A spraying service company equips farmers' cooperatives with machines and trains their crews. It needs a battery-powered six-rotor drone (hexacopter) that sprays liquid crop treatment over small fields where tractors cannot go. Two people bring it in a pick-up, unpack it beside the field, and refill it many times a day.

The company's workshop fits each machine out for its cooperative and repairs it with hand tools. The machine works outdoors in heat and dust, and in its own chemical mist, which must not reach the electronics. The crew must be able to refill it with the battery in place, and to cut the battery off by hand first. One person must be able to pack it for the road without tools.

It flies on packs that the company already owns: 44.4 V, 16 Ah, 190 × 256 × 86 mm, 4.2 kg, with a built-in 150 A slow fuse. This is a middle-priced product; cost matters, but less than a lost day of spraying. Processes and suppliers are open.

| Target or limit | Value |
|---|---|
| Yearly volume | 60 |
| Spray load | 10 litres, 10 kg |
| Mass with battery, tank empty | 15.6 kg |
| Power in loaded hover | 3,300 W |
| Loaded hover on one pack, a fifth of the charge held back | at least 8 min |
| Strip treated evenly in one pass | at least 2.5 m |
| Time to spray the full load | at most 5 min |
| Landing mat that must hold the turning blades | 3.2 m across × 2.2 m along the flight path |
| Packed size, in the load bed | 1.5 × 0.9 × 1.2 m high |
| Hard landing, fully loaded | level drop of 0.1 m, no lasting bend |

# The design

**What the rotors must lift**

The budget gives 15.6 + 10 = 25.6 kg at take-off. My running sum of the pieces is higher: about 17.9 kg, plus 0.9 kg of wires and hoses, so 28.8 kg loaded. I size for the higher figure. Hover takes 28.8 × 9.81 / 6 = 47 N from each rotor. Control in gusts needs about twice that, so every arm is designed for 95 N upward at its motor.

**Placing six rotors so that the spray is even**

Nozzles hang under the motors, where the downwash carries the spray into the crop. A regular hexagon with 730 mm arms puts the nozzles at about 360 and 720 mm either side of the centreline. The gaps are then 360, 720 and 360 mm, and the strip is too narrow. Stretching all six arms to 1,050 mm makes the machine 2.5 m long over the blades, too long for the mat, and the spacing is still uneven.

So only the two side arms reach 1,050 mm; the other four stay at 730 mm. Nozzles on the side and nose arms sit 360 and 1,041 mm out, with gaps of 680, 721 and 680 mm. The rear arms carry none, because they would spray the same lines as the nose arms. Each blade circle is 680 mm across, which leaves 50 mm between tips at nose and tail.

**Folding down, with the thrust on a solid stop**

The arms must fold to fit the load bed. If they folded up, the lock would carry the thrust: 95 × 490 / 26 = 1.8 kN through a hand knob. They fold down instead. Thrust presses the arm's socket up against the roof of its yoke, and the knob holds only the arm's weight, about 200 N at 26 mm from the pivot, and some six times that in a hard landing.

The pivot is 617 mm above the ground. A folded arm reaches 490 mm to the rotor and 68 mm beyond it, which leaves 59 mm clear. A side arm hinged at the hub would be 810 mm long and would strike the ground. The side arms therefore stand on fixed outriggers of 320 mm, and all six hinges and folding tubes are alike.

A hard O-ring in each ear of the socket rubs on the yoke. I estimate 3 N m a fold, against 5 N m from a level arm. That slows a dropped arm and holds it once it hangs steeply.

**Arms and hub**

The outrigger is the worst tube. At the hub block its moment is 95 × 822 mm = 78 N m. A 32 × 1 mm tube has a section modulus of 732 mm³, so it sees 107 MPa. Aluminium 7075-T6 yields near 500 MPa. The folding tubes are 0.8 mm thick. Bolt holes run level, through the neutral axis.

One flat plate could carry the arms, but at 100 MPa over a 48 mm root it would have to be 10 mm thick, about 4.4 kg. Two 1.5 mm plates of 6061-T6 weigh about 1.3 kg before cut-outs. Their middles are 55.5 mm apart, so a side arm's 80 N m becomes 1.45 kN in each plate, or 360 N on each of four M4 screws. Six folded channels between the plates act as shear webs and close the sides.

**Rotors and their blades**

Each propeller is driven directly by a bought outrunner of 120 rpm/V. I estimate 1.50 N m in loaded hover against 1.55 rated and 3 peak. That is a thin margin, and the extra mass causes it.

The blades fold on pivots 22 mm from the axis. At 4,800 rpm a 52 g blade with its centre of mass 145 mm out pulls 0.052 × 0.145 × 503² = 1.9 kN. A stainless sleeve seated in both the hub and a top plate takes this in double shear: 1,900 / 72 mm² = 26 MPa. Bending between the seats is the larger stress: 1,900 N × 2.3 mm / 46 mm³ = 95 MPa. The M4 bolt inside only clamps.

**Tank, filler and spray line**

The tank hangs centrally under the hub, so the machine stays nearly balanced as it empties. The battery sits on top. A filler in the tank's top would be covered by the hub, so a spout carries it 268 mm back, clear of the plates. The battery plug is in the rear panel beside it and is the hand isolator.

Four flat-fan tips pass 0.57 l/min each at 2.76 bar, 2.28 l/min in all. The pump gives 5 l/min at 3.5 bar, and a relief valve returns the surplus. That is 29 W of liquid power from a motor rated 0.25 N m at 3,000 rpm, or 79 W. Hoses are 12 mm on the suction side, 8 mm for the main and 6 mm to the nozzles.

**Legs**

Four bent tubes of 18 × 2.5 mm run from the hub past the tank to the ground and carry its cradle. The section modulus is 417 mm³, so 6061-T6 yields at 100 to 115 N m. I estimate 93 N m at the knee in the specified drop.

**Processes for sixty machines**

Metal sheets are laser-cut, laminate sheets routed, yokes and sockets milled, and posts and caps turned. None of these needs its own mould. Motor mounts, with their lattice windows and through-sleeve, are sintered in PA12; at 360 a year a mould with side cores is hard to repay. The hollow tank is rotationally moulded in HDPE, in a mould whose two halves part along the spout, with turned necks welded in.

**Wires kept dry**

Each arm's harness runs inside the tube and through the middle of the hinge, between two short pivots. Foam bungs grip it and shut out mist. The speed controllers are potted, because the mounts are open for cooling. Six arms at 20 A and the pump at 2.5 A make 122.5 A, within the pack's 150 A slow fuse. AWG4 leads carry it. With every motor at its peak, 6 × 36 + 2.5 = 218.5 A would flow for seconds, and the slow fuse might not ride that out. A blown fuse drops the machine, so the flight controller, which reads the pack's voltage but no current, is set to cap the motors' total throttle to suit that voltage and keep the whole draw within the fuse's 150 A, at some cost in climb. The current under this cap is to be measured in hard turns and climbs.

**Assembly and service**

Power board and controller go on the lower plate first, then the finished arms, side panels and upper plate. Tank, cradle and legs follow from below, and the pump from behind. Hatch cover, tray and battery come next, and propellers last. Eight screws hold an arm to the hub. Its plugs are reached through the hatch after battery, tray and cover come off.

**Check against the brief**

- Spray load, 10 litres: met in volume. Motor heating at 97% of rated torque is to be tested.
- Mass, 15.6 kg: missed, at about 18.8 kg. Would the company accept 17.9 kg, after the saving below?
- Hover power, 3,300 W: missed. The estimate is 78 A × 44.4 V = 3,460 W. At 28.8 × (3,300 / 3,460)^(2/3) = 27.9 kg it would be met, so at least 0.9 kg must come off the made parts as a whole. Their strength is then to be worked out again, and the power measured in loaded hover.
- Hover time, 8 min: to be tested. 16 Ah × 0.8 / 78 A gives 9.8 min.
- Strip, 2.5 m: to be tested in the downwash. Four nozzles at a mean 694 mm give 2.78 m.
- Spraying time, 5 min: to be tested. 10 / 2.28 = 4.4 min with full pressure at every tip.
- Landing mat: met, 2.78 × 1.94 m on 3.2 × 2.2 m.
- Packed size: met, 1.32 × 0.68 × 1.04 m in a space of 1.5 × 0.9 × 1.2 m.
- Packing without tools: met for the arms. Each knob takes ten turns and stays on its stud. Only friction holds the folded blades, so six hook-and-loop straps must come with the machine, one to tie each pair of blades to its arm on the road. They aren't in the model yet.
- The company's own packs: open. The tray's corners leave 0.5 mm on each side of 190 × 256 mm. The company is to tell us the packs' true sizes and whether they take the QS12 plug.
- Refilling with the battery in place, and cutting it off by hand: met. The filler cap's edge is 231 mm back and the hub's 218 mm, and the plug pulls out of the rear panel.
- Hard landing: to be tested. The margin at the knee may be under a tenth, and less if the feet slide. If a leg stays bent, its wall must be thicker.
- Repair with hand tools: met for whole arms, legs, pump and propellers. The arm tubes are bonded, so a bent one means a new arm.
- Heat, dust and mist kept from the electronics: to be tested.
- Volume, 60 a year: met by processes that suit small batches.
- Cost: not costed. Parts and labour are to be priced before release.

A tank that filled the room under the hub would hold about 16 litres, so a careless crew could overload the machine: each motor would need 1.50 × 34.8 / 28.8 = 1.81 N m. Tank and spout are therefore 50 mm lower than that, and foam pads 60 mm thick under the hub hold the tank down. Standing level, it takes about 10.3 litres before the filler overflows. Rocked until the air under its top escapes, it takes about 11.7, and each motor needs 1.50 × 30.5 / 28.8 = 1.59 N m, still over its rating. The long line moulded at 10 litres is the limit, but a crew can pass it. The 0.9 kg saving would bring the torque to 1.50 × 29.6 / 28.8 = 1.54 N m, barely within the rating, so the heating test must include a tank filled this way. The plug is the only hard isolator; in flight a radio command stops the motors.

The model that follows does not have the lighter parts yet. Release waits for them, for the straps and the costing, for the company's answers on mass and packs and for the tests named above.

design.py (build123d, millimetres) builds the pieces and their assembly, and ends with product, the parts list, where each made piece names the folder of its shop programs. Its other words: bodies: what moves as one, the first standing still; joins: how the copies of a body hold; joints: a tree, each at 0 in the pose drawn; stops: copies that meet at the end of a range; order: each copy with the way it comes from, and how far; show: about six seconds of the product at work; carries: the load of its use; yearly: how many are made in a year; spec: the ratings, loads, sizes and flows of such a product; drives: what moves each axis; tools: tool points with their payload; balances: it walks, flies, swims or balances; harnesses: wires and cables with their ends, holds and runs, cut to length. Part 1 of 3:

FILE: design.py
"""Crop-spraying hexacopter: plate hub, six folding arms, 10 litre load, four nozzles. The nose points to -x."""

import math
from collections import defaultdict

from build123d import *


# ---------------------------------------------------------------- layout
ARM_Z = 625
ARM_ANGLES = [30 + 60 * k for k in range(6)]
FOLD_R = 240  # hub axis to the fold of a short arm
OUTRIGGER = 320  # the two side arms are so much longer
ARM_LENGTH = 490  # fold to rotor axis
LONG_ARMS, RED_ARMS = (2, 5), (3, 4)
HOSE_SIDE = {2: 1, 3: 1, 4: -1, 5: -1}  # the arms that spray, and the side on which the hose runs
ROTOR_ANGLES = [58, 97, 110, 101, 160, 11]
CLEAR = {3: 3.4, 4: 4.5, 5: 5.5, 6: 6.6}
PITCH = {3: 0.5, 4: 0.7, 5: 0.8, 6: 1}
LEAD_IN = 0.5

# ---------------------------------------------------------------- hub
HUB_PLATE_T, PLATE_T, COVER_T, HUB_GAP = 1.5, 3, 1.5, 54
HUB_FLAT, LOWER_CORNER, UPPER_LOBE = 218, 227, 255
FLOOR_Z, CEILING_Z = ARM_Z - HUB_GAP / 2, ARM_Z + HUB_GAP / 2
BELLY_Z, ROOF_Z = FLOOR_Z - HUB_PLATE_T, CEILING_Z + HUB_PLATE_T
PANEL_R, PANEL_L, PANEL_T = 209, 183, 1
PANEL_FLANGE, PANEL_BEND_R, PANEL_SCREW_INSET, PANEL_SCREW_PITCH = 14, 1, 7.5, 76
PANEL_MITRE = (PANEL_FLANGE - PANEL_T - PANEL_BEND_R) * math.tan(math.radians(30))
CLINCH_HOLE = 4.2
SPACER_D, SPACER_THREAD, SPACER_R = 7, 9, 115
HATCH_R, COVER_R = 102, 126
HATCH_SEAL, HATCH_SEAL_T, COVER_LIFT = (103, 110), 1.5, 1  # washers under the cover limit the squeeze
LOWER_GROMMETS, UPPER_GROMMET, GROMMET_HOLE = [(176, 56), (64, 163)], (58, 160), 10
INLET_Y, INLET_Z, INLET_W, INLET_H, INLET_SCREWS, INLET_FLANGE = -52, 628, 40, 19, 50, 6.5  # QS12 anti-spark socket, beside the filler
PLUG_L = 28

# ---------------------------------------------------------------- electronics
BOARD_FLAT, BOARD_T, BOARD_LIFT, BOARD_HOLES, BOARD_HOLE_D = 70, 2, 6, (48, 54), 3.2
MAIN_PADS, MAIN_PAD_HOLE = [(46, 9), (46, -9)], 6.8
POST_D, POST_L, POST_THREAD = 6, 18, 8
DECK, DECK_X = (88, 66), -12
CONTROLLER, CONTROLLER_PAD, PAD_T = (84, 44, 16), (76, 40), 3
RADIO, RADIO_X = (36, 54, 14), -158
TIE_R, TIE_H, MAIN_TIE = 135, 6, (128, -32)
BOARD_Z = FLOOR_Z + BOARD_LIFT
DECK_Z = BOARD_Z + BOARD_T + POST_L
CONTROLLER_Z = DECK_Z + COVER_T + PAD_T

# ---------------------------------------------------------------- fold: x from the pivot, z from the tube's axis
TUBE_D, TUBE_WALL, STUB_WALL, TUBE_SEAT = 32, 0.8, 1, 32.1
PIVOT_Z, PIVOT_D = -8, 8
YOKE_W, YOKE_GAP, YOKE_BACK, YOKE_FACE, YOKE_NOSE = 48, 38.4, -56.5, -12.5, 31
BULKHEAD, CAGE_WALL, CAGE_R, ROOF_R = 5, 2, 14, 5.5
CHEEK_HEEL, CHEEK_CHIN, CHEEK_R, CHEEK_FLARE = 6, 12, 12, (0.8, 3)
CAGE_X, CAGE_L = (YOKE_BACK + YOKE_FACE) / 2, YOKE_FACE - YOKE_BACK
CAGE_SCREWS, CAGE_THREAD, CAGE_SCREW_HOLE, CAGE_DRAIN, CAGE_WINDOW = (31, 40), 8, 4.2, 6, (24, 28, 6.5)
SOCKET_W, SOCKET_TOP, EAR_R, EAR_GAP = 38, 22, 12, 22
SOCKET_BROW, SOCKET_THROAT, SOCKET_SEAT, SOCKET_SHOULDER, SOCKET_END = 16, 20, 34, 36, 74
NOSE_D, SOCKET_CHAMFER, CABLE_WAY_D, CABLE_WAY_Z = 36, ROOF_R, 20, -3.5
LINER_D, LINER_BORE, LINER_BARB, LINER_FLANGE = 19.9, 18, (20.6, 2), (23, 1.2)
LINER_L = SOCKET_SEAT - SOCKET_THROAT + 0.2
YOKE_BUNG_D, TUBE_BUNG_D, BUNG_T, BUNG_HOLE, BUNG_OFFSET = 33, 31, 6, 8, 8
YOKE_BUNG_X, STUB_BUNG_X, ROOT_BUNG_X = -53, -46, 48
SHOULDER, SHOULDER_THREAD = (6, 35), 9.5  # the root bolt is plain where it crosses the tube
CROSS_BOLT_X, CROSS_HOLE, STUB_BOLT_X, STUB_HOLE = 56, 6.1, YOKE_BACK + 4, 4.2
KNOB_X, KNOB_D, KNOB_H, KNOB_NECK, KNOB_DISH, KNOB_THREAD = 26, 28, 12, (14, 5), 18, 9
KNOB_FLUTES, FLUTE_D, FLUTE_DEPTH = 6, 10, 2.5
PELLET_D, PELLET_L, PELLET_Z = 2, 3.9, 2.5  # a nylon pellet drags on the thread and locks the knob
KNOB_LIFT = 10  # the knob then meets the head of its stud, and swings clear of the yoke's roof
KNOB_FREE = 360 * KNOB_LIFT / PITCH[6]
BRAKE_RING, BRAKE_GROOVE = (15, 2.5), (3.3, 1.7)  # a hard O-ring in each ear rubs on the cheek: 3 N m a fold
BUSH_D, BUSH_L, BUSH_BORE, BUSH_FLANGE = 7.95, 5.1, 5.2, (13, 1)
FOLD_RANGE = 91.5  # the socket's ears meet the yoke's front bulkhead
STUB_FROM, STUB_TO = FOLD_R + YOKE_BACK - 7, FOLD_R + OUTRIGGER + YOKE_FACE - 1
STUB_L = STUB_TO - STUB_FROM
STUB_HOLES = [(FOLD_R + out + STUB_BOLT_X - STUB_FROM, STUB_HOLE) for out in (0, OUTRIGGER)]

# ---------------------------------------------------------------- motor mount: x from the rotor axis
POD_IN, POD_OUT, POD_W, POD_BOTTOM, POD_TOP, POD_CHAMFERS = -52, 68, 92, -26, 24, (18, 5)
POD_WALL, POD_WEB, POD_RIB_H, POD_RIB_PITCH, MOTOR_PLATE_T = 2, 3, 12, 36, 2
MOTOR_Z = POD_TOP + MOTOR_PLATE_T
POD_X, POD_L = (POD_IN + POD_OUT) / 2, POD_OUT - POD_IN
POD_SCREWS = [(x, side * y) for x, y in ((61.5, 39.5), (-45.5, 26)) for side in (1, -1)]
POD_DRAINS = [(-36, 26), (0, 34), (50, 34), (50, 8)]
POD_BOSS, INSERT_HOLE, INSERT_L = (11, 14), 5.6, 8  # M4 heat-set inserts
LATTICE_X, LATTICE_PITCH, LATTICE_HOLE, LATTICE_COUNT = 17, 9, 4.2, (9, 5)
COLLAR_D, COLLAR_L, COLLAR_BORE, COLLAR_HOLE, COLLAR_FLATS = 39, 34, 32.3, 3.2, (40, 8)
COLLAR_X = POD_IN - COLLAR_L / 2
COLLAR_BOLTS = [COLLAR_X - 9, COLLAR_X + 9]
TUBE_END = -27  # the tube runs on into the mount, to a second wall
TUBE_L = ARM_LENGTH + TUBE_END - SOCKET_SEAT
TUBE_HOLES = [(CROSS_BOLT_X - SOCKET_SEAT, CROSS_HOLE), *[(ARM_LENGTH + x - SOCKET_SEAT, COLLAR_HOLE) for x in COLLAR_BOLTS]]
ESC, ESC_X, ESC_SCREW_X, ESC_SCREW_PITCH, ESC_PAD_T = (36, 60, 18), 38, 52, 48, 0.5
PHASE_X, PHASE_Y, PHASE_SLOT = -26, 20, (25, 11)
PLATE_VENTS = [(0, 0, 24), (0, 31, 14), (0, -31, 14), (-31, -12, 18)]  # x, y, diameter

# ---------------------------------------------------------------- motor and propeller
MOTOR_D, MOTOR_H, MOTOR_BASE_H, MOTOR_RING, MOTOR_PCD = 94, 36, 7, (8, 25), 40
SHAFT_D, BEARING_D, BEARING_W, BEARING_ZS = 12, 24, 6, (3, 21)  # 6901 bearings
STATOR_D, STATOR_Z, STATOR_H, STATOR_BORE, TEETH, MAGNETS = 81, 9.5, 14, 30, 36, 42
PILOT_D, HUB_SCREWS = 8, 20
HUB_L, HUB_W, HUB_END_W, HUB_T, HUB_BOSS_L, HUB_TOP_T = 66, 32, 14, 8, 16, 4
SLEEVE_D, SLEEVE_BORE, SLEEVE_CHAMFER, SLEEVE_SEAT = 7.97, 4.2, 0.3, (8, 2.5)
BOLT_SEAT, WASHER_D = (8.5, 3.5), 20
WAVE_T, WAVE_GAP = 0.5, 0.7  # the wave washer is drawn flat; its room keeps it off solid
BLADE_X, ROOT_W, ROOT_T, WASHER_T, BLADE_RANGE, BLADE_HOLE = 22, 22, 8, 1, 100, 8.05
BLADE_GAP = ROOT_T + 2 * WASHER_T + WAVE_GAP
HUB_BOSS_H, SLEEVE_L = HUB_T + BLADE_GAP, BLADE_GAP + 2 * SLEEVE_SEAT[1]
# distance from the pivot, chord, thickness, pitch angle
BLADE_ROWS = [(17, 17, 6, 0), (30, 22, 7, 6), (52, 45, 7, 16), (85, 62, 6.5, 18), (130, 61, 5.5, 14),
              (190, 51, 4.2, 11), (250, 38, 3, 8), (295, 25, 2, 7), (318, 10, 1, 6)]

# ---------------------------------------------------------------- nozzle drop
STEM_X, STEM, STEM_L, STEM_FLARE, STEM_FLARE_H, STEM_WALL, STEM_SCREWS = 16, (22, 32), 146, (34, 42), 14, 1.6, 20
BLOCK, BLOCK_X, BLOCK_R, NOZZLE_X = (56, 32, 16), -1, 4, -9
NOZZLE_D, NOZZLE_RIM, NOZZLE_H, NOZZLE_END_D, VALVE_D, VALVE_H = 36, 6, 22, 16, 13.5, 48
NOZZLE_STUD, NOZZLE_HOLE, NOZZLE_BORE = (16, 1.5), 16.5, 4
# a hexagon clocks the nozzle in steps of 60 degrees, as the arms stand, so that every fan lies across the flight path
NOZZLE_HEX, NOZZLE_HEX_H, NOZZLE_HEX_R, NOZZLE_PLAY = 22, 4, 3, 0.2
BAYONET_D, BAYONET_L, LUG_D, LUG_Z, LUG_REACH = 16, 13, 4, -7, 10.5
TIP_FLANGE, TIP_D, TIP_FLATS, TIP_L, TIP_SEAT_Z, TIP_GASKET_T = (15, 2), 12, 8, 10, -17.5, 3  # ISO 8169 flanged tip
SEAL_CORD, SEAL_SEAT = 1.5, (2, 1.15)  # an O-ring under the shoulder of the strainer: width and depth of its seat
TAPPING_PILOT, TAPPING_CLEAR = 2.7, 3.8

# ---------------------------------------------------------------- legs and cradle
LEG_XY, FOOT_X, FOOT_Y, LEG_D, LEG_WALL, LEG_BEND_R, LEG_SPLAY = 150, 290, 325, 18, 2.5, 110, 56
FOOT_D, FOOT_L = 24, 26
LEG_REACH = math.hypot(FOOT_X - LEG_XY, FOOT_Y - LEG_XY)
LEG_ANGLE = math.degrees(math.atan2(FOOT_Y - LEG_XY, FOOT_X - LEG_XY))
KNEE_Z = FOOT_D / 2 + LEG_REACH / math.tan(math.radians(LEG_SPLAY))
HOLDER_D, HOLDER_H, HOLDER_FLANGE, HOLDER_FLOOR, HOLDER_BORE, HOLDER_LOBE = 23, 38, 6, 3, 18.1, 6
HOLDER_SCREWS, HOLDER_BOLT_Z, LEG_HOLE = [(-18, 15), (-32, 0), (-18, -15)], -22, 4.2
LEG_TOP = BELLY_Z - HOLDER_FLOOR
RAIL_Z, RAIL_XY, RAIL_D, RAIL_WALL, RAIL_L = 410, 135, 16, 0.8, 250
CORNER_D, CORNER_H, CORNER_BORE, CORNER_FLATS, CORNER_BAR, CORNER_REACH = 26, 30, 18.3, (9, 27), 22, 52
LEG_BOLT_ZS = (BELLY_Z + HOLDER_BOLT_Z, RAIL_Z)
HANGER_W, HANGER_SCREW_Z, HANGER_PITCH = 14, -18, 56

# ---------------------------------------------------------------- tank: z from its ledge
TANK_Z = RAIL_Z + CORNER_BAR / 2
TANK_W, TANK_H, TANK_R, TANK_EDGE, TANK_WALL = 300, 104, 35, 8, 2  # overflows at 10.3 litres when level, filled with 10
FUNNEL_W, SUMP_X, SUMP_W, SUMP_DEPTH, FUNNEL_R = 242, -30, 60, 75, 24
SPOUT_TOP, SPOUT_ROOT, SPOUT_TIP = 90, (140, 100, 10), (340, 66, 36)  # x, width, underside
SPOUT_R, TANK_ROOT_R = 7, 1.5
RIB, RIB_PITCH = (40, 180, 15), 75
LEVELS, LEVEL_Y, LEVEL_BEAD = [(26, 20), (46, 20), (66, 20), (86, 50)], 84, (6, 0.4)  # height and length of the lines at 4, 6, 8 and 10 litres
TANK_PAD = (36, 150, 60)  # fills the gap between tank and hub
FILLER_X, FILLER_D, NECK_D, NECK_L, NECK_PITCH, NECK_LAND = 268, 56, 38, 18, 2, 6
NECK_FLANGE, NECK_RELIEF = (2, 2), (1.4, 3)
SPOUT_NECK_Z = (SPOUT_TOP + SPOUT_TIP[2]) / 2
GASKET_T, GASKET_SQUEEZE, CAP_DEPTH, CAP_RELIEF = 2, 0.3, 17, 4
# thread, outside, floor, chamfer of the closed end, hole in the floor
FILLER_CAP, SPOUT_CAP, OUTLET_CAP = (FILLER_D, 74, 5, 2, 6), (NECK_D, 50, 9, 5, 0), (NECK_D, 54, 10, 9, 12)
STRAINER_L = 62

# ---------------------------------------------------------------- pump, meter and tees
PUMP_Y, PUMP_Z, PUMP_D, PUMP_L, PUMP_FOOT, PUMP_HEAD_H, PUMP_PORT_Z = -32, 286, 58, 88, 36, 48, -38
PUMP_SCREWS, PUMP_SCREW_Z, PUMP_PLATE = (70, 40), 38, (84, 118, 2)
PUMP_HEAD_W, PUMP_HEAD_SCREWS = 52, (35, 35)
RELIEF_Z, RELIEF_THREAD, BYPASS_D, BYPASS_PITCH = -22, (10, 7), 4, 30
PUMP_PLATE_X = RAIL_XY + CORNER_BAR / 2
PUMP_X = PUMP_PLATE_X + PUMP_PLATE[2] + PUMP_FOOT
METER_D, METER_L, METER_Z, METER_ANGLE = 24, 62, 238, -40
TEE_Z, TEE_ARM, TEES = 584, 20, [(50, 185, 90), (-185, 50, 180), (-185, -50, 180)]  # x, y, way of the branch
HOSE_TIE_R = 190  # a tie mount under the hub holds the hose of arm 5 off the plate's edge

# ---------------------------------------------------------------- battery and masts
BATTERY, BATTERY_R, BATTERY_PAD = (190, 256, 86), 8, (24, 220)
TRAY, TRAY_POSTS, TRAY_LIFT, TRAY_WINDOW, TRAY_WINDOW_PITCH = (210, 280), (90, 256), 12, (46, 100), (72, 116)
PAD_PITCH = 150
TRAY_Z = ROOF_Z + TRAY_LIFT
BATTERY_Z = TRAY_Z + PLATE_T + PAD_T
STRAP_W, STRAP_T, STRAP_SLOT = 25, 1.5, (31, 4)
STOP_L, STOP_WALL, STOP_H, STOP_PLAY, STOP_SCREWS = 42, 7.5, 46, 0.5, [(-26, 3.75), (3.75, -26)]
GPS_AT, WHIP_AT, MAST_D, MAST_WALL, MAST_L, WHIP_L = (86, 154), (-70, -154), 8, 1, 345, 322
BASE_D, BASE_H, BASE_FLANGE, BASE_STUD, BASE_NECK = 16, 55, (22, 3), (12, 10), (10.6, 2)  # stud M12 x 1
BASE_BORE, BASE_SEAT, BASE_WAY, BASE_SCREW_Z = 8.1, 22, 6, 45
FOOT_COLLAR, FOOT_SHANK, FOOT_THREAD = (18, 16), 10, 10  # the mast foot
GPS_D, GPS_H, GPS_SOCKET = 70, 16, 18

UP = (Align.CENTER, Align.CENTER, Align.MIN)
DOWN = (Align.CENTER, Align.CENTER, Align.MAX)
CUT = Mode.SUBTRACT
QUADRANTS = [(1, 1), (-1, 1), (-1, -1), (1, -1)]


def grid(pitch, x=0, y=0):
    """The four corners of a rectangle about (x, y)."""
    return [(x + i * pitch[0] / 2, y + j * pitch[1] / 2) for i, j in QUADRANTS]


def ring(radius, count=6, start=0):
    turns = [math.radians(start + 360 * k / count) for k in range(count)]
    return [(radius * math.cos(t), radius * math.sin(t)) for t in turns]


def point(frame, x=0, y=0, z=0):
    return [round(v, 3) for v in (frame * Pos(x, y, z)).position]


def way(frame, x, y, z):
    return [round(v, 5) for v in (frame * Pos(x, y, z)).position - frame.position]


LEG_FRAMES = [Pos(i * LEG_XY, j * LEG_XY) * Rot(0, 0, math.degrees(math.atan2(j * (FOOT_Y - LEG_XY), i * (FOOT_X - LEG_XY))))
              for i, j in QUADRANTS]
STOP_FRAMES = [Pos(x, y) * Rot(0, 0, 90 * k) for k, (x, y) in enumerate(grid([v + 2 * STOP_PLAY for v in BATTERY[:2]]))]
CAGE_HOLES = [tuple(point(Rot(0, 0, a), *p)[:2]) for a in ARM_ANGLES for p in grid(CAGE_SCREWS, FOLD_R + CAGE_X)]
PANEL_HOLES = [tuple(point(Rot(0, 0, 60 * k), PANEL_R + PANEL_T / 2 - PANEL_SCREW_INSET, i * PANEL_SCREW_PITCH)[:2]) for k in range(6) for i in (-1, 0, 1)]
HOLDER_HOLES = [tuple(point(f, *p)[:2]) for f in LEG_FRAMES for p in HOLDER_SCREWS]
STOP_HOLES = [tuple(point(f, *p)[:2]) for f in STOP_FRAMES for p in STOP_SCREWS]


# ================================================================ shared features
def turned(profile):
    """A body of revolution about z from (radius, z) corners."""
    with BuildPart() as part:
        with BuildSketch(Plane.XZ):
            Polygon(*profile, align=None)
        revolve(axis=Axis.Z)
    return part.part


def sleeve(outside, bore, length):
    with BuildPart() as part:
        Cylinder(outside / 2, length, align=UP)
        Hole(bore / 2)
    return part.part


def pad(length, width, thickness, radius=3):
    with BuildPart() as part:
        with BuildSketch():
            RectangleRounded(length, width, radius)
        extrude(amount=thickness)
    return part.part


def tapped_hole(d, depth):
    """The room of a blind thread below z = 0, with the tap drill three pitches deeper."""
    core, floor = (d - PITCH[d]) / 2, -depth - 3 * PITCH[d]
    return turned([(0, 0), (d / 2, 0), (d / 2, -depth), (core, -depth), (core, floor), (0, floor - 0.6 * core)])


# ================================================================ hub
def hub_plate(upper):
    with BuildPart() as part:
        with BuildSketch() as plan:
            RegularPolygon(HUB_FLAT, 6, major_radius=False, rotation=30)
            if upper:
                with PolarLocations(UPPER_LOBE - YOKE_W / 2, 6, 30):
                    Rectangle(YOKE_W, YOKE_W)
                RegularPolygon(HATCH_R, 6, mode=CUT)
            else:
                RegularPolygon(LOWER_CORNER, 6, major_radius=False, mode=Mode.INTERSECT)
            fillet(plan.vertices(), 6)
            holes = [(CAGE_HOLES, CAGE_SCREW_HOLE), (PANEL_HOLES + ring(SPACER_R), CLEAR[3])]
            if upper:
                holes += [(grid(TRAY_POSTS), CLEAR[4]), ([UPPER_GROMMET], GROMMET_HOLE), ([GPS_AT, WHIP_AT], BASE_STUD[0] + 0.2)]
            else:
                holes += [(HOLDER_HOLES, CLEAR[4]), (LOWER_GROMMETS, GROMMET_HOLE), (ring(FOLD_R + CAGE_X, 6, 30), CAGE_DRAIN),
                          ([*grid(BOARD_HOLES), *[t[:2] for t in TEES], GPS_AT], CLEAR[3])]
            for places, d in holes:
                with Locations(*places):
                    Circle(d / 2, mode=CUT)
        extrude(amount=HUB_PLATE_T)
    return part.part


def make_lower_plate():
    return hub_plate(upper=False)


def make_upper_plate():
    return hub_plate(upper=True)


def make_side_panel():
    """A channel, screwed to both plates as the hub's shear web; z points out of the hub."""
    half, heel, toe = PANEL_L / 2, -PANEL_BEND_R, PANEL_T - PANEL_FLANGE
    with BuildPart() as part:
        with BuildSketch(Plane.YZ), Locations((0, toe)):
            RectangleRounded(HUB_GAP, 2 * PANEL_FLANGE, PANEL_BEND_R + PANEL_T)
            RectangleRounded(HUB_GAP - 2 * PANEL_T, -2 * toe, PANEL_BEND_R, mode=CUT)
        extrude(amount=half, both=True)
        split(bisect_by=Plane.XY.offset(toe))
        # the flanges are mitred to the yokes
        with BuildSketch(Plane.XZ):
            Polygon((half, heel), (half - PANEL_MITRE, toe), (half, toe), align=None)
            mirror(about=Plane.YZ)
            with Locations((0, PANEL_T - PANEL_SCREW_INSET)), GridLocations(PANEL_SCREW_PITCH, 0, 3, 1):
                Circle(CLINCH_HOLE / 2)
        extrude(amount=HUB_GAP, both=True, mode=CUT)
    return part.part


def make_rear_panel():
    with BuildPart() as part:
        add(make_side_panel())
        with BuildSketch(), Locations((INLET_Y, INLET_Z - ARM_Z)):
            RectangleRounded(INLET_W + 0.4, INLET_H + 0.4, 3)
            with GridLocations(INLET_SCREWS, 0, 2, 1):
                Circle(CLEAR[3] / 2)
        extrude(amount=PANEL_T, mode=CUT)
    return part.part


def make_hatch_cover():
    with BuildPart() as part:
        with BuildSketch() as plan:
            RegularPolygon(COVER_R, 6)
            fillet(plan.vertices(), 10)
            with Locations(*ring(SPACER_R)):
                Circle(CLEAR[3] / 2, mode=CUT)
        extrude(amount=COVER_T)
    return part.part


def make_hatch_seal():
    with BuildPart() as part:
        with BuildSketch() as plan:
            RegularPolygon(HATCH_SEAL[1], 6)
            RegularPolygon(HATCH_SEAL[0], 6, mode=CUT)
            fillet(plan.vertices(), 6)
        extrude(amount=HATCH_SEAL_T)
    return part.part


def make_spacer():
    with BuildPart() as part:
        Cylinder(SPACER_D / 2, HUB_GAP, align=UP)
        with Locations(Pos(0, 0, HUB_GAP), Rot(180, 0, 0)):
            add(tapped_hole(3, SPACER_THREAD), mode=CUT)
    return part.part


def make_deck_post():
    with BuildPart() as part:
        add(sleeve(POST_D, 3 - PITCH[3], POST_L))
        with Locations((0, 0, 0), (0, 0, POST_L - POST_THREAD)):
            Cylinder(1.5, POST_THREAD, align=UP, mode=CUT)
    return part.part


def make_power_board():
    with BuildPart() as part:
        with BuildSketch():
            RegularPolygon(BOARD_FLAT, 6, major_radius=False)
            with Locations(*grid(BOARD_HOLES)):
                Circle(BOARD_HOLE_D / 2, mode=CUT)
            with Locations(*MAIN_PADS):
                Circle(MAIN_PAD_HOLE / 2, mode=CUT)
        extrude(amount=BOARD_T)
    return part.part


def make_controller_deck():
    with BuildPart() as part:
        with BuildSketch():
            with Locations((DECK_X, 0)):
                RectangleRounded(*DECK, 5)
            with Locations(*grid(BOARD_HOLES)):
                Circle(CLEAR[3] / 2, mode=CUT)
        extrude(amount=COVER_T)
    return part.part


def make_controller_pad():
    return pad(*CONTROLLER_PAD, PAD_T)


# ================================================================ folding arm
def cage(hinged):
    """Two bored bulkheads between thin side walls; a hinged one goes on in two cheeks under a roof."""
    top, (flare, rise) = HUB_GAP / 2, CHEEK_FLARE
    with BuildPart() as part:
        with BuildSketch(Plane.XZ) as side:
            if hinged:
                Polygon((YOKE_BACK, -top), (CHEEK_HEEL, -top), (YOKE_NOSE, CHEEK_CHIN), (YOKE_NOSE, top), (YOKE_BACK, top), align=None)
                fillet([v for v in side.vertices() if v.X > 0 and v.Y < SOCKET_TOP], CHEEK_R)
                with Locations((0, PIVOT_Z)):
                    Circle(PIVOT_D / 2, mode=CUT)
            else:
                with Locations((CAGE_X, 0)):
                    Rectangle(CAGE_L, HUB_GAP)
                    RectangleRounded(*CAGE_WINDOW, mode=CUT)
            with Locations((STUB_BOLT_X, 0)):
                Circle(STUB_HOLE / 2, mode=CUT)
        extrude(amount=YOKE_W / 2, both=True)
        with BuildSketch(), Locations((CAGE_X, 0)):
            RectangleRounded(CAGE_L - 2 * BULKHEAD, YOKE_W - 2 * CAGE_WALL, CAGE_R)
        extrude(amount=top, both=True, mode=CUT)
        with Locations(Pos(YOKE_BACK, 0, 0) * Rot(0, -90, 0)):
            CounterSinkHole(TUBE_SEAT / 2, TUBE_SEAT / 2 + LEAD_IN, CAGE_L, 90)
        with Locations(Location(), Rot(180, 0, 0)), Locations(*[(x, y, top) for x, y in grid(CAGE_SCREWS, CAGE_X)]):
            add(tapped_hole(4, CAGE_THREAD), mode=CUT)
        if hinged:
            with BuildSketch(Plane.YZ.offset(YOKE_FACE)):
                with Locations((0, SOCKET_TOP - HUB_GAP)):
                    RectangleRounded(YOKE_GAP, 2 * HUB_GAP, ROOF_R)
                # the fork's mouth leads the brake rings in
                with Locations((0, rise / 2 - top)):
                    Trapezoid(YOKE_GAP + 2 * flare, rise, math.degrees(math.atan2(rise, flare)))
            extrude(amount=YOKE_NOSE - YOKE_FACE, mode=CUT)
            with BuildSketch(), Locations((YOKE_NOSE, 0)):
                SlotCenterToCenter(2 * (YOKE_NOSE - KNOB_X), CLEAR[6])
            extrude(amount=top, mode=CUT)
    return part.part


def make_hinge_yoke():
    return cage(hinged=True)


def make_outrigger_block():
    return cage(hinged=False)


def make_arm_socket():
    belly, half = PIVOT_Z - EAR_R, SOCKET_W / 2
    nape = Vector(0, PIVOT_Z) + Vector(EAR_R, 0).rotate(Axis.Z, 132)
    with BuildPart() as part:
        with BuildSketch(Plane.XZ):
            with BuildLine():
                Polyline(nape, (SOCKET_BROW, SOCKET_TOP), (SOCKET_SHOULDER, SOCKET_TOP), (SOCKET_SHOULDER, belly), (0, belly))
                ThreePointArc((0, belly), (-EAR_R, PIVOT_Z), nape)
            make_face()
        extrude(amount=half, both=True)
        # the upper edges clear the yoke's inside radii
        with BuildSketch(Plane.YZ), Locations((half, SOCKET_TOP), (-half, SOCKET_TOP)):
            RegularPolygon(SOCKET_CHAMFER, 4)
        extrude(amount=SOCKET_SHOULDER, mode=CUT)
        with BuildSketch(Plane.YZ.offset(SOCKET_SHOULDER)):
            Circle(NOSE_D / 2)
        extrude(amount=SOCKET_END - SOCKET_SHOULDER)
        with Locations(Pos(SOCKET_END, 0, 0) * Rot(0, 90, 0)):
            CounterSinkHole(TUBE_SEAT / 2, TUBE_SEAT / 2 + LEAD_IN, SOCKET_END - SOCKET_SEAT, 90)
        Box(2 * SOCKET_THROAT, EAR_GAP, HUB_GAP, mode=CUT)
        with BuildSketch(Plane.YZ), Locations((0, CABLE_WAY_Z)):
            Circle(CABLE_WAY_D / 2)
        extrude(amount=SOCKET_SEAT, mode=CUT)
        with BuildSketch(Plane.XZ):
            with Locations((0, PIVOT_Z)):
                Circle(2.5)
            with Locations((CROSS_BOLT_X, 0)):
                Circle(CROSS_HOLE / 2)
        extrude(amount=half, both=True, mode=CUT)
        for face in (half, -half):
            with BuildSketch(Plane.XZ.offset(face)), Locations((0, PIVOT_Z)):
                Circle((sum(BRAKE_RING) + BRAKE_GROOVE[0]) / 2)
                Circle((sum(BRAKE_RING) - BRAKE_GROOVE[0]) / 2, mode=CUT)
            extrude(amount=BRAKE_GROOVE[1], both=True, mode=CUT)
        with Locations((KNOB_X, 0, 0)):
            Cylinder(3, SOCKET_TOP, align=UP, mode=CUT)
    return part.part


def make_pivot_bush():
    r, bore, (flange, t) = BUSH_D / 2, BUSH_BORE / 2, BUSH_FLANGE
    return turned([(bore, 0), (r - 0.3, 0), (r, 0.3), (r, BUSH_L), (flange / 2, BUSH_L), (flange / 2, BUSH_L + t), (bore, BUSH_L + t)])


def make_cable_liner():
    """Snaps into the socket's cable way and keeps the harness off its edges."""
    r, bore, (barb, nose), (flange, t) = LINER_D / 2, LINER_BORE / 2, LINER_BARB, LINER_FLANGE
    return turned([(bore, t), (flange / 2, t), (flange / 2, 0), (r, 0), (r, -LINER_L), (barb / 2, -LINER_L), (barb / 2, -LINER_L - LEAD_IN),
                   (r - 0.2, -LINER_L - nose), (bore, -LINER_L - nose)])


def bung(d):
    """Closed-cell foam: it grips the harness, keeps it off the cross bolts, and shuts spray out of hub and tubes."""
    with BuildPart() as part:
        Cylinder(d / 2, BUNG_T, align=UP)
        with Locations((BUNG_OFFSET, 0)):
            Hole(BUNG_HOLE / 2)
    return part.part


def make_yoke_bung():
    return bung(YOKE_BUNG_D)


def make_tube_bung():
    return bung(TUBE_BUNG_D)


def make_lock_knob():
    """A fluted nut that runs on a headed stud in the socket."""
    neck, height = KNOB_NECK
    with BuildPart() as part:
        Cylinder(neck / 2, height, align=UP)
        with BuildSketch(Plane.XY.offset(height)) as grip:
            Circle(KNOB_D / 2)
            with PolarLocations((KNOB_D + FLUTE_D) / 2 - FLUTE_DEPTH, KNOB_FLUTES):
                Circle(FLUTE_D / 2, mode=CUT)
            fillet(grip.vertices(), 1.5)
        extrude(amount=KNOB_H - height)
        with Locations((0, 0, KNOB_H)):
            CounterBoreHole(3, KNOB_DISH / 2, KNOB_H - KNOB_THREAD)
        with Locations(Pos(0, 0, PELLET_Z) * Rot(0, 90, 0)):
            Cylinder(PELLET_D / 2, neck, align=UP, mode=CUT)
    return part.part


def make_lock_pellet():
    with BuildPart() as part:
        Cylinder(PELLET_D / 2 + 0.05, PELLET_L, align=UP)
    return part.part


def arm_tube(length, wall, holes):
    with BuildPart() as part:
        with BuildSketch(Plane.YZ):
            Circle(TUBE_D / 2)
            Circle(TUBE_D / 2 - wall, mode=CUT)
        extrude(amount=length)
        for x, d in holes:
            with Locations(Pos(x, 0, 0) * Rot(90, 0, 0)):
                Hole(d / 2)
    return part.part


def make_arm_tube():
    return arm_tube(TUBE_L, TUBE_WALL, TUBE_HOLES)


def make_outrigger_tube():
    return arm_tube(STUB_L, STUB_WALL, STUB_HOLES)


# ================================================================ motor mount
def pod_plan():
    with BuildSketch() as plan:
        with Locations((POD_X, 0)):
            Rectangle(POD_L, POD_W)
        for side, size in zip((0, -1), POD_CHAMFERS):
            chamfer(plan.vertices().group_by(Axis.X)[side], size)
    return plan.sketch


def make_motor_mount():
    """Sintered nylon. The tube is bonded into a sleeve through two walls; two cross bolts set the rotor upright and lock it."""
    outline, (columns, rows), mouth = pod_plan(), LATTICE_COUNT, POD_IN - COLLAR_L
    with BuildPart() as part:
        extrude(Pos(0, 0, POD_BOTTOM) * outline, POD_TOP - POD_BOTTOM)
        with BuildSketch(Plane.XY.offset(POD_BOTTOM + POD_WALL)):
            add(outline)
            offset(amount=-POD_WALL, kind=Kind.INTERSECTION)
        extrude(amount=POD_TOP - POD_BOTTOM, mode=CUT)
        # lattice windows cool the speed controller
        with BuildSketch(Plane.XZ), Locations((LATTICE_X, (POD_TOP + POD_BOTTOM) / 2)):
            for less in (0, 1):
                with GridLocations(LATTICE_PITCH, LATTICE_PITCH, columns - less, rows - less):
                    Rectangle(LATTICE_HOLE, LATTICE_HOLE, rotation=45)
        extrude(amount=POD_W, both=True, mode=CUT)
        with Locations(*[(x, y, POD_TOP) for x, y in POD_SCREWS]):
            Cylinder(POD_BOSS[0] / 2, POD_BOSS[1], align=DOWN)
            CounterBoreHole(CLEAR[4] / 2, INSERT_HOLE / 2, INSERT_L + 1, POD_BOSS[1])
        # the cross wall under the tube's end, and ribs over the nozzle stem
        with Locations((TUBE_END + POD_WEB / 2, 0, POD_BOTTOM)):
            Box(POD_WEB, POD_W - POD_WALL, -POD_BOTTOM, align=UP)
        with Locations(((TUBE_END + POD_OUT) / 2, 0, POD_BOTTOM)):
            Box(POD_WALL, POD_W - POD_WALL, POD_RIB_H, align=(Align.MIN, Align.CENTER, Align.MIN))
            with GridLocations(0, POD_RIB_PITCH, 1, 2):
                Box(POD_OUT - TUBE_END, POD_WALL, POD_RIB_H, align=UP)
        with BuildSketch(Plane.YZ.offset(mouth)):
            Circle(COLLAR_D / 2)
            Rectangle(*COLLAR_FLATS)
        extrude(amount=TUBE_END + POD_WEB - mouth)
        with Locations(Pos(mouth, 0, 0) * Rot(0, -90, 0)):
            CounterSinkHole(COLLAR_BORE / 2, COLLAR_BORE / 2 + LEAD_IN, TUBE_END - mouth, 90)
            Hole(TUBE_D / 2 - 2, TUBE_END + POD_WEB - mouth)
        with Locations(*[Pos(x, 0, 0) * Rot(90, 0, 0) for x in COLLAR_BOLTS]):
            Hole(COLLAR_HOLE / 2)
        # screw holes of the nozzle stem, and drains in the other bays
        with Locations(*[(x, side * y, POD_BOTTOM) for x, y in [(STEM_X, STEM_SCREWS / 2), *POD_DRAINS] for side in (1, -1)]):
            Hole(TAPPING_CLEAR / 2, POD_WALL)
    return part.part


def make_motor_plate():
    outline = pod_plan()
    with BuildPart() as part:
        with BuildSketch():
            add(outline)
            with Locations(*POD_SCREWS, *ring(MOTOR_PCD / 2, 4, 45)):
                Circle(CLEAR[4] / 2, mode=CUT)
            with Locations((ESC_SCREW_X, 0)), GridLocations(0, ESC_SCREW_PITCH, 1, 2):
                Circle(CLEAR[3] / 2, mode=CUT)
            with Locations((PHASE_X, PHASE_Y)):
                SlotOverall(*PHASE_SLOT, rotation=90, mode=CUT)
            for x, y, d in PLATE_VENTS:
                with Locations((x, y)):
                    Circle(d / 2, mode=CUT)
        extrude(amount=MOTOR_PLATE_T)
    return part.part


def make_speed_controller():
    """Potted in a finned case, with its thermal pad on top."""
    with BuildPart() as part:
        with BuildSketch(), Locations((ESC_X, 0)):
            RectangleRounded(*ESC[:2], 2)
        extrude(amount=-ESC[2] - ESC_PAD_T)
        with Locations((ESC_X, 0, -ESC[2] - ESC_PAD_T)), GridLocations(5, 0, 6, 1):
            Box(2.5, ESC[1], 3, align=UP, mode=CUT)
        with Locations((ESC_SCREW_X, 0)), GridLocations(0, ESC_SCREW_PITCH, 1, 2):
            Hole(1.5, 7)
    return part.part


# ================================================================ motor, a bought unit
def make_motor_base():
    r, seat, (low, high) = MOTOR_D / 2, BEARING_D / 2, BEARING_ZS
    with BuildPart() as part:
        add(turned([(seat, 0), (r - 3, 0), (r, 3), (r, MOTOR_BASE_H), (STATOR_BORE / 2 + 2, MOTOR_BASE_H), (STATOR_BORE / 2 + 2, STATOR_Z),
                    (STATOR_BORE / 2, STATOR_Z), (STATOR_BORE / 2, high + BEARING_W), (seat, high + BEARING_W), (seat, high),
                    (seat - 1.5, high), (seat - 1.5, low + BEARING_W), (seat, low + BEARING_W)]))
        with Locations(*ring(MOTOR_PCD / 2, 4, 45)):
            Hole(2)
    return part.part


def make_motor_stator():
    with BuildPart() as part:
        with BuildSketch(Plane.XY.offset(STATOR_Z)):
            Circle(29)
            with PolarLocations(STATOR_D / 2 - 6.5, TEETH):
                Rectangle(13, 4.2)  # wound teeth
            Circle(STATOR_BORE / 2, mode=CUT)
            with PolarLocations(22, 8):
                Circle(4.5, mode=CUT)
        extrude(amount=STATOR_H)
    return part.part


def make_motor_magnet_ring():
    with BuildPart() as part:
        with BuildSketch(Plane.XY.offset(MOTOR_RING[0])):
            Circle(MOTOR_D / 2 - 1)
            Circle(STATOR_D / 2 + 3, mode=CUT)
            with PolarLocations(STATOR_D / 2 + 2.2, MAGNETS):
                Rectangle(3, 5)
        extrude(amount=MOTOR_RING[1] - MOTOR_RING[0])
    return part.part


def make_motor_bell():
    r, shaft, rim, pilot = MOTOR_D / 2, SHAFT_D / 2 - 0.02, MOTOR_RING[1], PILOT_D / 2 - 0.02
    clip, shoulder = BEARING_ZS[0] - 0.05, BEARING_ZS[1] + BEARING_W + 0.05
    with BuildPart() as part:
        add(turned([(0, 0.5), (shaft, 0.5), (shaft, clip - 1), (shaft - 0.5, clip - 1), (shaft - 0.5, clip), (shaft, clip),
                    (shaft, shoulder), (7.5, shoulder), (7.5, rim + 3), (r - 4, rim + 3), (r - 4, rim), (r, rim), (r, rim + 5),
                    (r - 4, rim + 8), (18, MOTOR_H - 2), (16, MOTOR_H), (pilot, MOTOR_H), (pilot, MOTOR_H + 3.5),
                    (pilot - LEAD_IN, MOTOR_H + 4), (0, MOTOR_H + 4)]))
        with BuildSketch(Plane.XY.offset(rim)), PolarLocations(31, 6):
            SlotOverall(20, 9, rotation=90)
        extrude(amount=MOTOR_H, mode=CUT)
        with Locations((0, 0, MOTOR_H)), GridLocations(0, HUB_SCREWS, 1, 2):
            Hole(2, 8)
    return part.part


# ================================================================ propeller
def lozenge(thickness):
    """The outline that the propeller's hub and top plate share."""
    with BuildPart() as part:
        with BuildSketch() as plan:
            half = [(HUB_BOSS_L / 2, -HUB_W / 2), (HUB_L / 2, -HUB_END_W / 2), (HUB_L / 2, HUB_END_W / 2), (HUB_BOSS_L / 2, HUB_W / 2)]
            Polygon(*half, *[(-x, -y) for x, y in half], align=None)
            fillet([v for v in plan.vertices() if abs(v.X) > BLADE_X], 8)
        extrude(amount=thickness)
    return part.part


def make_propeller_hub():
    blank = lozenge(HUB_T)
    with BuildPart() as part:
        add(blank)
        Box(HUB_BOSS_L, HUB_W, HUB_BOSS_H, align=UP)
        Hole(PILOT_D / 2)
        with Locations((0, 0, HUB_T)), GridLocations(2 * BLADE_X, 0, 2, 1):
            CounterBoreHole(SLEEVE_BORE / 2, SLEEVE_SEAT[0] / 2, SLEEVE_SEAT[1])
        with GridLocations(2 * BLADE_X, 0, 2, 1):
            Cylinder(BOLT_SEAT[0] / 2, BOLT_SEAT[1], align=UP, mode=CUT)
        with GridLocations(0, HUB_SCREWS, 1, 2):
            Hole(CLEAR[4] / 2)
    return part.part


def make_propeller_plate():
    blank = lozenge(HUB_TOP_T)
    with BuildPart() as part:
        add(blank)
        Hole(PILOT_D / 2)
        with GridLocations(2 * BLADE_X, 0, 2, 1):
            Hole(SLEEVE_BORE / 2)
            Cylinder(SLEEVE_SEAT[0] / 2, SLEEVE_SEAT[1], align=UP, mode=CUT)
        with GridLocations(0, HUB_SCREWS, 1, 2):
            Hole(CLEAR[4] / 2)
    return part.part


def make_blade_sleeve():
    """The blade's journal. Seated in hub and top plate, it takes the pull of 1.9 kN in double shear; the bolt only clamps it."""
    with BuildPart() as part:
        Cylinder(SLEEVE_D / 2, SLEEVE_L, align=UP)
        chamfer(part.edges().filter_by(GeomType.CIRCLE), SLEEVE_CHAMFER)
        Hole(SLEEVE_BORE / 2)
    return part.part


def make_blade_ccw():
    stations = [(0.02, 0.35), (0.12, 0.8), (0.35, 1), (0.7, 0.62)]  # share of the chord, share of the thickness
    with BuildPart() as part:
        for x, chord, thickness, angle in BLADE_ROWS:
            upper, lower = ([((0.45 - s) * chord, side * t * thickness) for s, t in stations] for side in (0.6, -0.4))
            tail = [(-0.55 * chord, 0.15), (-0.55 * chord, -0.15)]
            with BuildSketch(Plane.YZ.rotated((angle, 0, 0)).offset(x)):
                with BuildLine():
                    Spline(tail[0], *upper[::-1], (0.45 * chord, 0))
                    Spline((0.45 * chord, 0), *lower, tail[1])
                    Line(tail[1], tail[0])
                make_face()
        loft()
        with BuildSketch():
            Circle(ROOT_W / 2)
            Rectangle(ROOT_W + 2, ROOT_W, align=(Align.MIN, Align.CENTER))
            Circle(BLADE_HOLE / 2, mode=CUT)
        extrude(amount=ROOT_T / 2, both=True)
    return part.part


def make_blade_cw():
    blade = make_blade_ccw()
    with BuildPart() as part:
        add(blade)
        mirror(about=Plane.XZ, mode=Mode.REPLACE)
    return part.part


# ================================================================ nozzle drop
def make_nozzle_stem():
    with BuildPart() as part:
        for size, z in ((STEM_FLARE, 0), (STEM, -STEM_FLARE_H)):
            with BuildSketch(Plane.XY.offset(z)):
                RectangleRounded(*size, 3)
        loft()
        with BuildSketch(Plane.XY.offset(-STEM_FLARE_H)):
            RectangleRounded(*STEM, 3)
        extrude(amount=STEM_FLARE_H - STEM_L)
        with BuildSketch(Plane.XY.offset(-STEM_FLARE_H - 2)):
            RectangleRounded(STEM[0] - 2 * STEM_WALL, STEM[1] - 2 * STEM_WALL, 2)
        extrude(amount=2 * STEM_FLARE_H - STEM_L, mode=CUT)
        Hole(5)  # lets the powder out
        with GridLocations(0, STEM_SCREWS, 1, 2):
            Hole(TAPPING_PILOT / 2)
    return part.part


def nozzle_hexagon(play=0):
    with BuildSketch() as plan:
        RegularPolygon((NOZZLE_HEX + play) / 2, 6, major_radius=False)
        fillet(plan.vertices(), NOZZLE_HEX_R)
    return plan.sketch


def make_nozzle_block():
    seat = nozzle_hexagon(NOZZLE_PLAY)
    with BuildPart() as part:
        with BuildSketch():
            with Locations((BLOCK_X, 0)):
                RectangleRounded(*BLOCK[:2], BLOCK_R)
            with Locations((NOZZLE_X, 0)):
                Circle(NOZZLE_HOLE / 2, mode=CUT)
            with Locations((STEM_X, 0)), GridLocations(0, STEM_SCREWS, 1, 2):
                Circle(TAPPING_CLEAR / 2, mode=CUT)
        extrude(amount=BLOCK[2])
        extrude(Pos(NOZZLE_X, 0) * seat, NOZZLE_HEX_H, mode=CUT)
    return part.part


def make_nozzle_body():
    """z = 0 is the block's underside: the bayonet below it; hexagon, stud and in-line drip valve above."""
    collar, stud, valve, top = nozzle_hexagon(), NOZZLE_STUD[0] / 2, VALVE_D / 2, BLOCK[2]
    with BuildPart() as part:
        add(turned([(0, -BAYONET_L), (BAYONET_D / 2 - LEAD_IN, -BAYONET_L), (BAYONET_D / 2, LEAD_IN - BAYONET_L), (stud, top + 8), (valve, top + 9),
                    (valve, top + 34), (5.5, top + 36), (5.5, top + VALVE_H), (0, top + VALVE_H)]))
        extrude(collar, NOZZLE_HEX_H)
        with Locations((0, 0, LUG_Z)):
            Cylinder(LUG_D / 2, 2 * LUG_REACH, rotation=(90, 0, 0))
        Hole(NOZZLE_BORE / 2)
    return part.part


def make_nozzle_cap():
    """A quarter turn takes the lugs to the ends of their grooves; the slot in its floor keys the tip."""
    bore, reach, groove = BAYONET_D / 2 + NOZZLE_PLAY, LUG_REACH + 0.5, LUG_D + NOZZLE_PLAY
    with BuildPart() as part:
        add(turned([(0, -NOZZLE_H), (NOZZLE_END_D / 2, -NOZZLE_H), (NOZZLE_D / 2, -NOZZLE_RIM), (NOZZLE_D / 2, -1), (bore, -1),
                    (bore, TIP_SEAT_Z), (0, TIP_SEAT_Z)]))
        with BuildSketch(Plane.XY.offset(LUG_Z - LUG_D / 2)):
            with PolarLocations(0, 2), Locations((-groove / 2, groove / 2)):
                Rectangle(2 * reach, 2 * reach, align=(Align.MIN, Align.MAX))
            Circle(reach, mode=Mode.INTERSECT)
        extrude(amount=groove, mode=CUT)
        with Locations((0, 0, LUG_Z)):
            Box(2 * reach, groove, -LUG_Z, align=UP, mode=CUT)
        with BuildSketch():
            Circle((TIP_D + NOZZLE_PLAY) / 2)
            Rectangle(2 * TIP_D, TIP_FLATS + NOZZLE_PLAY, mode=Mode.INTERSECT)
        extrude(amount=-NOZZLE_H, mode=CUT)
    return part.part


def make_spray_tip():
    with BuildPart() as part:
        Cylinder(TIP_FLANGE[0] / 2, TIP_FLANGE[1], align=UP)
        with BuildSketch():
            Circle(TIP_D / 2)
            Rectangle(2 * TIP_D, TIP_FLATS, mode=Mode.INTERSECT)
        extrude(amount=-TIP_L)
        with Locations((0, 0, 3 - TIP_L)):
            Cylinder(NOZZLE_BORE / 2, TIP_L, align=UP, mode=CUT)
        Hole(0.5)
        with Locations((0, 0, -TIP_L)):
            Box(2 * TIP_D, 2, 2, rotation=(45, 0, 0), mode=CUT)  # the vee that spreads the fan
    return part.part


# ================================================================ legs and cradle
def make_leg_holder():
    with BuildPart() as part:
        with BuildSketch():
            Polygon((0, 6), *HOLDER_SCREWS, (0, -6), align=None)
            offset(amount=HOLDER_LOBE)
            with Locations(*HOLDER_SCREWS):
                Circle(2, mode=CUT)
        extrude(amount=-HOLDER_FLANGE)
        Cylinder(HOLDER_D / 2, HOLDER_H, align=DOWN)
        with Locations(Pos(0, 0, -HOLDER_H) * Rot(180, 0, 0)):
            CounterSinkHole(HOLDER_BORE / 2, HOLDER_BORE / 2 + LEAD_IN, HOLDER_H - HOLDER_FLOOR, 90)
        with Locations(Pos(0, 0, HOLDER_BOLT_Z) * Rot(90, 0, 0)):
            Hole(LEG_HOLE / 2)
    return part.part


def make_leg():
    with BuildPart() as part:
        with BuildLine(Plane.XZ):
            FilletPolyline((0, LEG_TOP), (0, KNEE_Z), (LEG_REACH, FOOT_D / 2), radius=LEG_BEND_R)
        with BuildSketch(Plane.XY.offset(LEG_TOP)):
            Circle(LEG_D / 2)
            Circle(LEG_D / 2 - LEG_WALL, mode=CUT)
        sweep()
        with Locations(*[Pos(0, 0, z) * Rot(90, 0, 0) for z in LEG_BOLT_ZS]):
            Hole(LEG_HOLE / 2)
    return part.part


def make_foot():
    with BuildPart() as part:
        with Locations((0, 0, FOOT_L)):
            Cylinder(FOOT_D / 2, FOOT_L + FOOT_D / 2, align=DOWN)
        fillet(part.edges().sort_by(Axis.Z)[0], FOOT_D / 2 - 0.01)
        Cylinder(LEG_D / 2 - 0.25, FOOT_L, align=UP, mode=CUT)
    return part.part


def make_cradle_rail():
    return sleeve(RAIL_D, RAIL_D - 2 * RAIL_WALL, RAIL_L)


def make_cradle_corner():
    """A collar bolted through the leg, with a socket for each rail; the tank sits on it. Turned over, it fits the next leg."""
    inset, half, seat = RAIL_XY - LEG_XY, CORNER_BAR / 2, LEG_XY - RAIL_L / 2
    with BuildPart() as part:
        with BuildSketch() as plan:
            with Locations((inset + half, inset + half)):
                for size in ((CORNER_REACH + inset + half, CORNER_BAR), (CORNER_BAR, CORNER_REACH + inset + half)):
                    Rectangle(*size, align=Align.MAX)
            fillet(plan.vertices(), 2)
        extrude(amount=half, both=True)
        with BuildSketch():
            Circle(CORNER_D / 2)
            Rectangle(*CORNER_FLATS, rotation=LEG_ANGLE)
        extrude(amount=CORNER_H / 2, both=True)
        with Locations(Rot(0, 0, LEG_ANGLE) * Rot(90, 0, 0)):
            Cylinder(LEG_HOLE / 2, CORNER_FLATS[1], mode=CUT)
        with Locations(Location(), Rot(180, 0, 0)), Locations((0, 0, CORNER_H / 2)):
            CounterSinkHole(CORNER_BORE / 2, CORNER_BORE / 2 + LEAD_IN, counter_sink_angle=90)
        with Locations(Pos(-CORNER_REACH, inset) * Rot(0, -90, 0), Pos(inset, -CORNER_REACH) * Rot(90, 0, 0)):
            CounterSinkHole(RAIL_D / 2 + 0.1, RAIL_D / 2 + LEAD_IN, CORNER_REACH - seat + 0.3, 90)
    return part.part

def make_pump_hanger():
    """A slit eye on the rear rail; the pump plate's screw draws it shut."""
    with BuildPart() as part:
        with BuildSketch(Plane.XZ):
            with Locations((0, CORNER_BAR / 2 - 0.5)):
                RectangleRounded(CORNER_BAR, 37, 4, align=(Align.CENTER, Align.MAX))
            Circle(RAIL_D / 2 + 0.02, mode=CUT)
            Rectangle(1.5, 30, align=(Align.CENTER, Align.MAX), mode=CUT)
        extrude(amount=HANGER_W / 2, both=True)
        with Locations(Pos(0, 0, HANGER_SCREW_Z) * Rot(0, 90, 0)):
            Hole(CLEAR[4] / 2)
    return part.part


def make_pump_plate():
    """Its origin lies level with the top of the pump's head."""
    width, height, thickness = PUMP_PLATE
    with BuildPart() as part:
        with BuildSketch():
            RectangleRounded(width, height, 5, align=(Align.CENTER, Align.MIN))
            with Locations(*grid(PUMP_SCREWS, 0, PUMP_SCREW_Z), *[(s * HANGER_PITCH / 2, RAIL_Z + HANGER_SCREW_Z - PUMP_Z) for s in (1, -1)]):
                Circle(CLEAR[4] / 2, mode=CUT)
            with Locations((0, PUMP_SCREW_Z)):
                RectangleRounded(46, 50, 8, mode=CUT)
        extrude(amount=thickness)
    return part.part


# ================================================================ tank
NECKS = [(Pos(FILLER_X, 0, SPOUT_TOP + NECK_L), FILLER_D),  # each at its mouth, z pointing out
         (Pos(SPOUT_TIP[0] + NECK_L, 0, SPOUT_NECK_Z) * Rot(0, 90, 0), NECK_D),
         (Pos(SUMP_X, 0, -SUMP_DEPTH - NECK_L) * Rot(180, 0, 0), NECK_D)]


def tank_body(wall=0):
    """Box, funnel, spout and three ribs; with wall, the room inside them, or the mould round them if it is negative."""
    taper = (SPOUT_TIP[2] - SPOUT_ROOT[2]) / (SPOUT_TIP[0] - SPOUT_ROOT[0])
    with BuildPart() as part:
        with BuildSketch(Plane.XY.offset(wall)):
            RectangleRounded(TANK_W - 2 * wall, TANK_W - 2 * wall, TANK_R - wall)
        extrude(amount=TANK_H - 2 * wall)
        fillet(part.edges().filter_by(Plane.XY), TANK_EDGE - wall)
        with BuildSketch(Plane.XY.offset(TANK_H - wall)), GridLocations(RIB_PITCH, 0, 3, 1):
            RectangleRounded(RIB[0] - 2 * wall, RIB[1] - 2 * wall, 12 - wall)
        extrude(amount=RIB[2])
        fillet(part.edges().group_by(Axis.Z)[-1], TANK_EDGE - wall)
        for x, z, width in ((0, 0, FUNNEL_W), (SUMP_X, -SUMP_DEPTH, SUMP_W)):
            with BuildSketch(Plane.XY.offset(z + wall)), Locations((x, 0)):
                RectangleRounded(width - 0.75 * wall, width - 0.75 * wall, FUNNEL_R - wall / 2)
        loft(ruled=True)
        for x, width, underside in (SPOUT_ROOT, SPOUT_TIP):
            low, high = underside + wall * (math.hypot(1, taper) - taper), SPOUT_TOP - wall
            with BuildSketch(Plane.YZ.offset(x - wall)), Locations((0, (low + high) / 2)):
                RectangleRounded(width - 1.7 * wall, high - low, SPOUT_R - wall)
        loft(ruled=True)
        fillet(part.faces().sort_by(Axis.X)[-1].edges(), SPOUT_R - 1 - wall)
        # the roots of funnel, ribs and spout
        if wall >= 0:
            fillet([edge for face in part.faces() for root in face.inner_wires() for edge in root.edges()], TANK_ROOT_R + wall)
        # the level shows through the wall; the long line is the full load
        if wall == 0:
            for z, length in LEVELS:
                with Locations((TANK_W / 2 + LEVEL_BEAD[1] - LEVEL_BEAD[0], LEVEL_Y, z)):
                    Cylinder(LEVEL_BEAD[0], length, rotation=(90, 0, 0))
    return part.part


def make_tank():
    outside, room = tank_body(), tank_body(TANK_WALL)
    with BuildPart() as part:
        add(outside)
        add(room, mode=CUT)
        for mouth, d in NECKS:
            with Locations(mouth * Pos(0, 0, -NECK_L)):
                Hole((d - NECK_LAND) / 2, TANK_WALL + 1)
    return part.part


def neck(thread):
    """A threaded fitting, spin-welded into the tank by its spigot and flange; its mouth lies on z = 0."""
    r, (rim, t), (depth, width) = thread / 2, NECK_FLANGE, NECK_RELIEF
    bore, spigot, top, foot = r - NECK_LAND, r - NECK_LAND / 2, t - NECK_L, -NECK_L - TANK_WALL
    return turned([(bore, 0), (r - depth, 0), (r, -depth), (r, top + width), (r - depth, top + width), (r - depth, top), (r + rim, top),
                   (r + rim, -NECK_L), (spigot, -NECK_L), (spigot, foot + LEAD_IN), (spigot - LEAD_IN, foot), (bore, foot)])


def make_filler_neck():
    return neck(FILLER_D)


def make_tank_neck():
    return neck(NECK_D)


def cap(thread, outside, floor, bevel, hole):
    """A screw cap that opens toward -z, its gasket seat on z = 0."""
    r, t = outside / 2, thread / 2
    return turned([(hole / 2, 0), (t + 0.5, 0), (t + 0.5, -CAP_RELIEF), (t, -CAP_RELIEF), (t, LEAD_IN - CAP_DEPTH), (t + LEAD_IN, -CAP_DEPTH),
                   (r, -CAP_DEPTH), (r, floor - bevel), (r - bevel, floor), (hole / 2, floor)])


def make_filler_cap():
    return cap(*FILLER_CAP)


def make_spout_cap():
    return cap(*SPOUT_CAP)


def make_outlet_cap():
    with BuildPart() as part:
        add(cap(*OUTLET_CAP))
        with Locations((0, 0, OUTLET_CAP[2])):
            Hole(OUTLET_CAP[4] / 2 + SEAL_SEAT[0], SEAL_SEAT[1])
    return part.part


def make_filler_gasket():
    return sleeve(FILLER_D + 0.6, FILLER_D - 2 * NECK_LAND, GASKET_T)


def make_neck_gasket():
    return sleeve(NECK_D + 0.6, NECK_D - 2 * NECK_LAND, GASKET_T)


def make_tank_pad():
    return pad(*TANK_PAD)


# ================================================================ bought parts of the spray line
def make_breather():
    """Lets air into the tank and no liquid out"""
    r, floor = FILLER_CAP[4] / 2 + 0.15, FILLER_CAP[2]
    return turned([(1.5, floor + 1.5), (r + 3, floor + 1.5), (r + 3, floor), (r, floor), (r, 0), (r + 0.8, 0), (2, -7), (1, -7), (1.5, 0)])


def make_o_ring(bore, cord):
    with BuildPart() as part:
        Torus((bore + cord) / 2, cord / 2)
    return part.part


def make_strainer():
    """Its elbow swivels all round under the collar, so the hose port is turned to the pump after tightening."""
    with BuildPart() as part:
        add(turned([(0, 10), (6, 10), (6, 0), (11, 0), (11, -8), (9.5, -10), (9.5, 19 - STRAINER_L), (6, 15 - STRAINER_L), (6, 14 - STRAINER_L),
                    (8.5, 14 - STRAINER_L), (8.5, 9 - STRAINER_L), (6, 9 - STRAINER_L), (6, -STRAINER_L), (0, -STRAINER_L)]))
        with Locations(Pos(0, 0, -STRAINER_L) * Rot(0, 90, 0)):
            add(turned([(0, -32), (9, -32), (9, -22), (7.5, -22), (7.5, TEE_ARM), (0, TEE_ARM)]))  # drain plug and hose port
            Cylinder(3.5, 2 * TEE_ARM, mode=CUT)
        with Locations((0, 0, -STRAINER_L)):
            Cylinder(4, 2 * STRAINER_L, align=UP, mode=CUT)
    return part.part


def make_pump_motor():
    with BuildPart() as part:
        Cylinder(PUMP_D / 2, PUMP_L, align=UP)
        fillet(part.edges().sort_by(Axis.Z)[-1], 6)
        with Locations(Pos(-PUMP_FOOT, 0, PUMP_SCREW_Z) * Plane.YZ.location):
            Box(PUMP_SCREWS[0] + 12, PUMP_SCREWS[1] + 14, 4, align=UP)
            Box(26, PUMP_SCREWS[1], 12, align=UP)
            with Locations(*grid(PUMP_SCREWS)):
                Cylinder(CLEAR[4] / 2, 4, align=UP, mode=CUT)
        add(turned([(0, 0), (4.03, 0), (4.03, 8), (21, 8), (21, 66), (4.03, 66), (4.03, 74), (0, 74)]), mode=CUT)
        with Locations(*grid(PUMP_HEAD_SCREWS)):
            Hole(2, 9)
    return part.part


def make_pump_rotor():
    with BuildPart() as part:
        add(turned([(0, -4), (4, -4), (4, 8.1), (7, 8.1), (7, 12), (20, 12), (20, 62), (7, 62), (7, 65.9), (4, 65.9), (4, 73), (0, 73)]))
        with Locations((2, 0, -4)):
            Cylinder(10, 8, align=DOWN)  # the eccentric that works the diaphragm
    return part.part
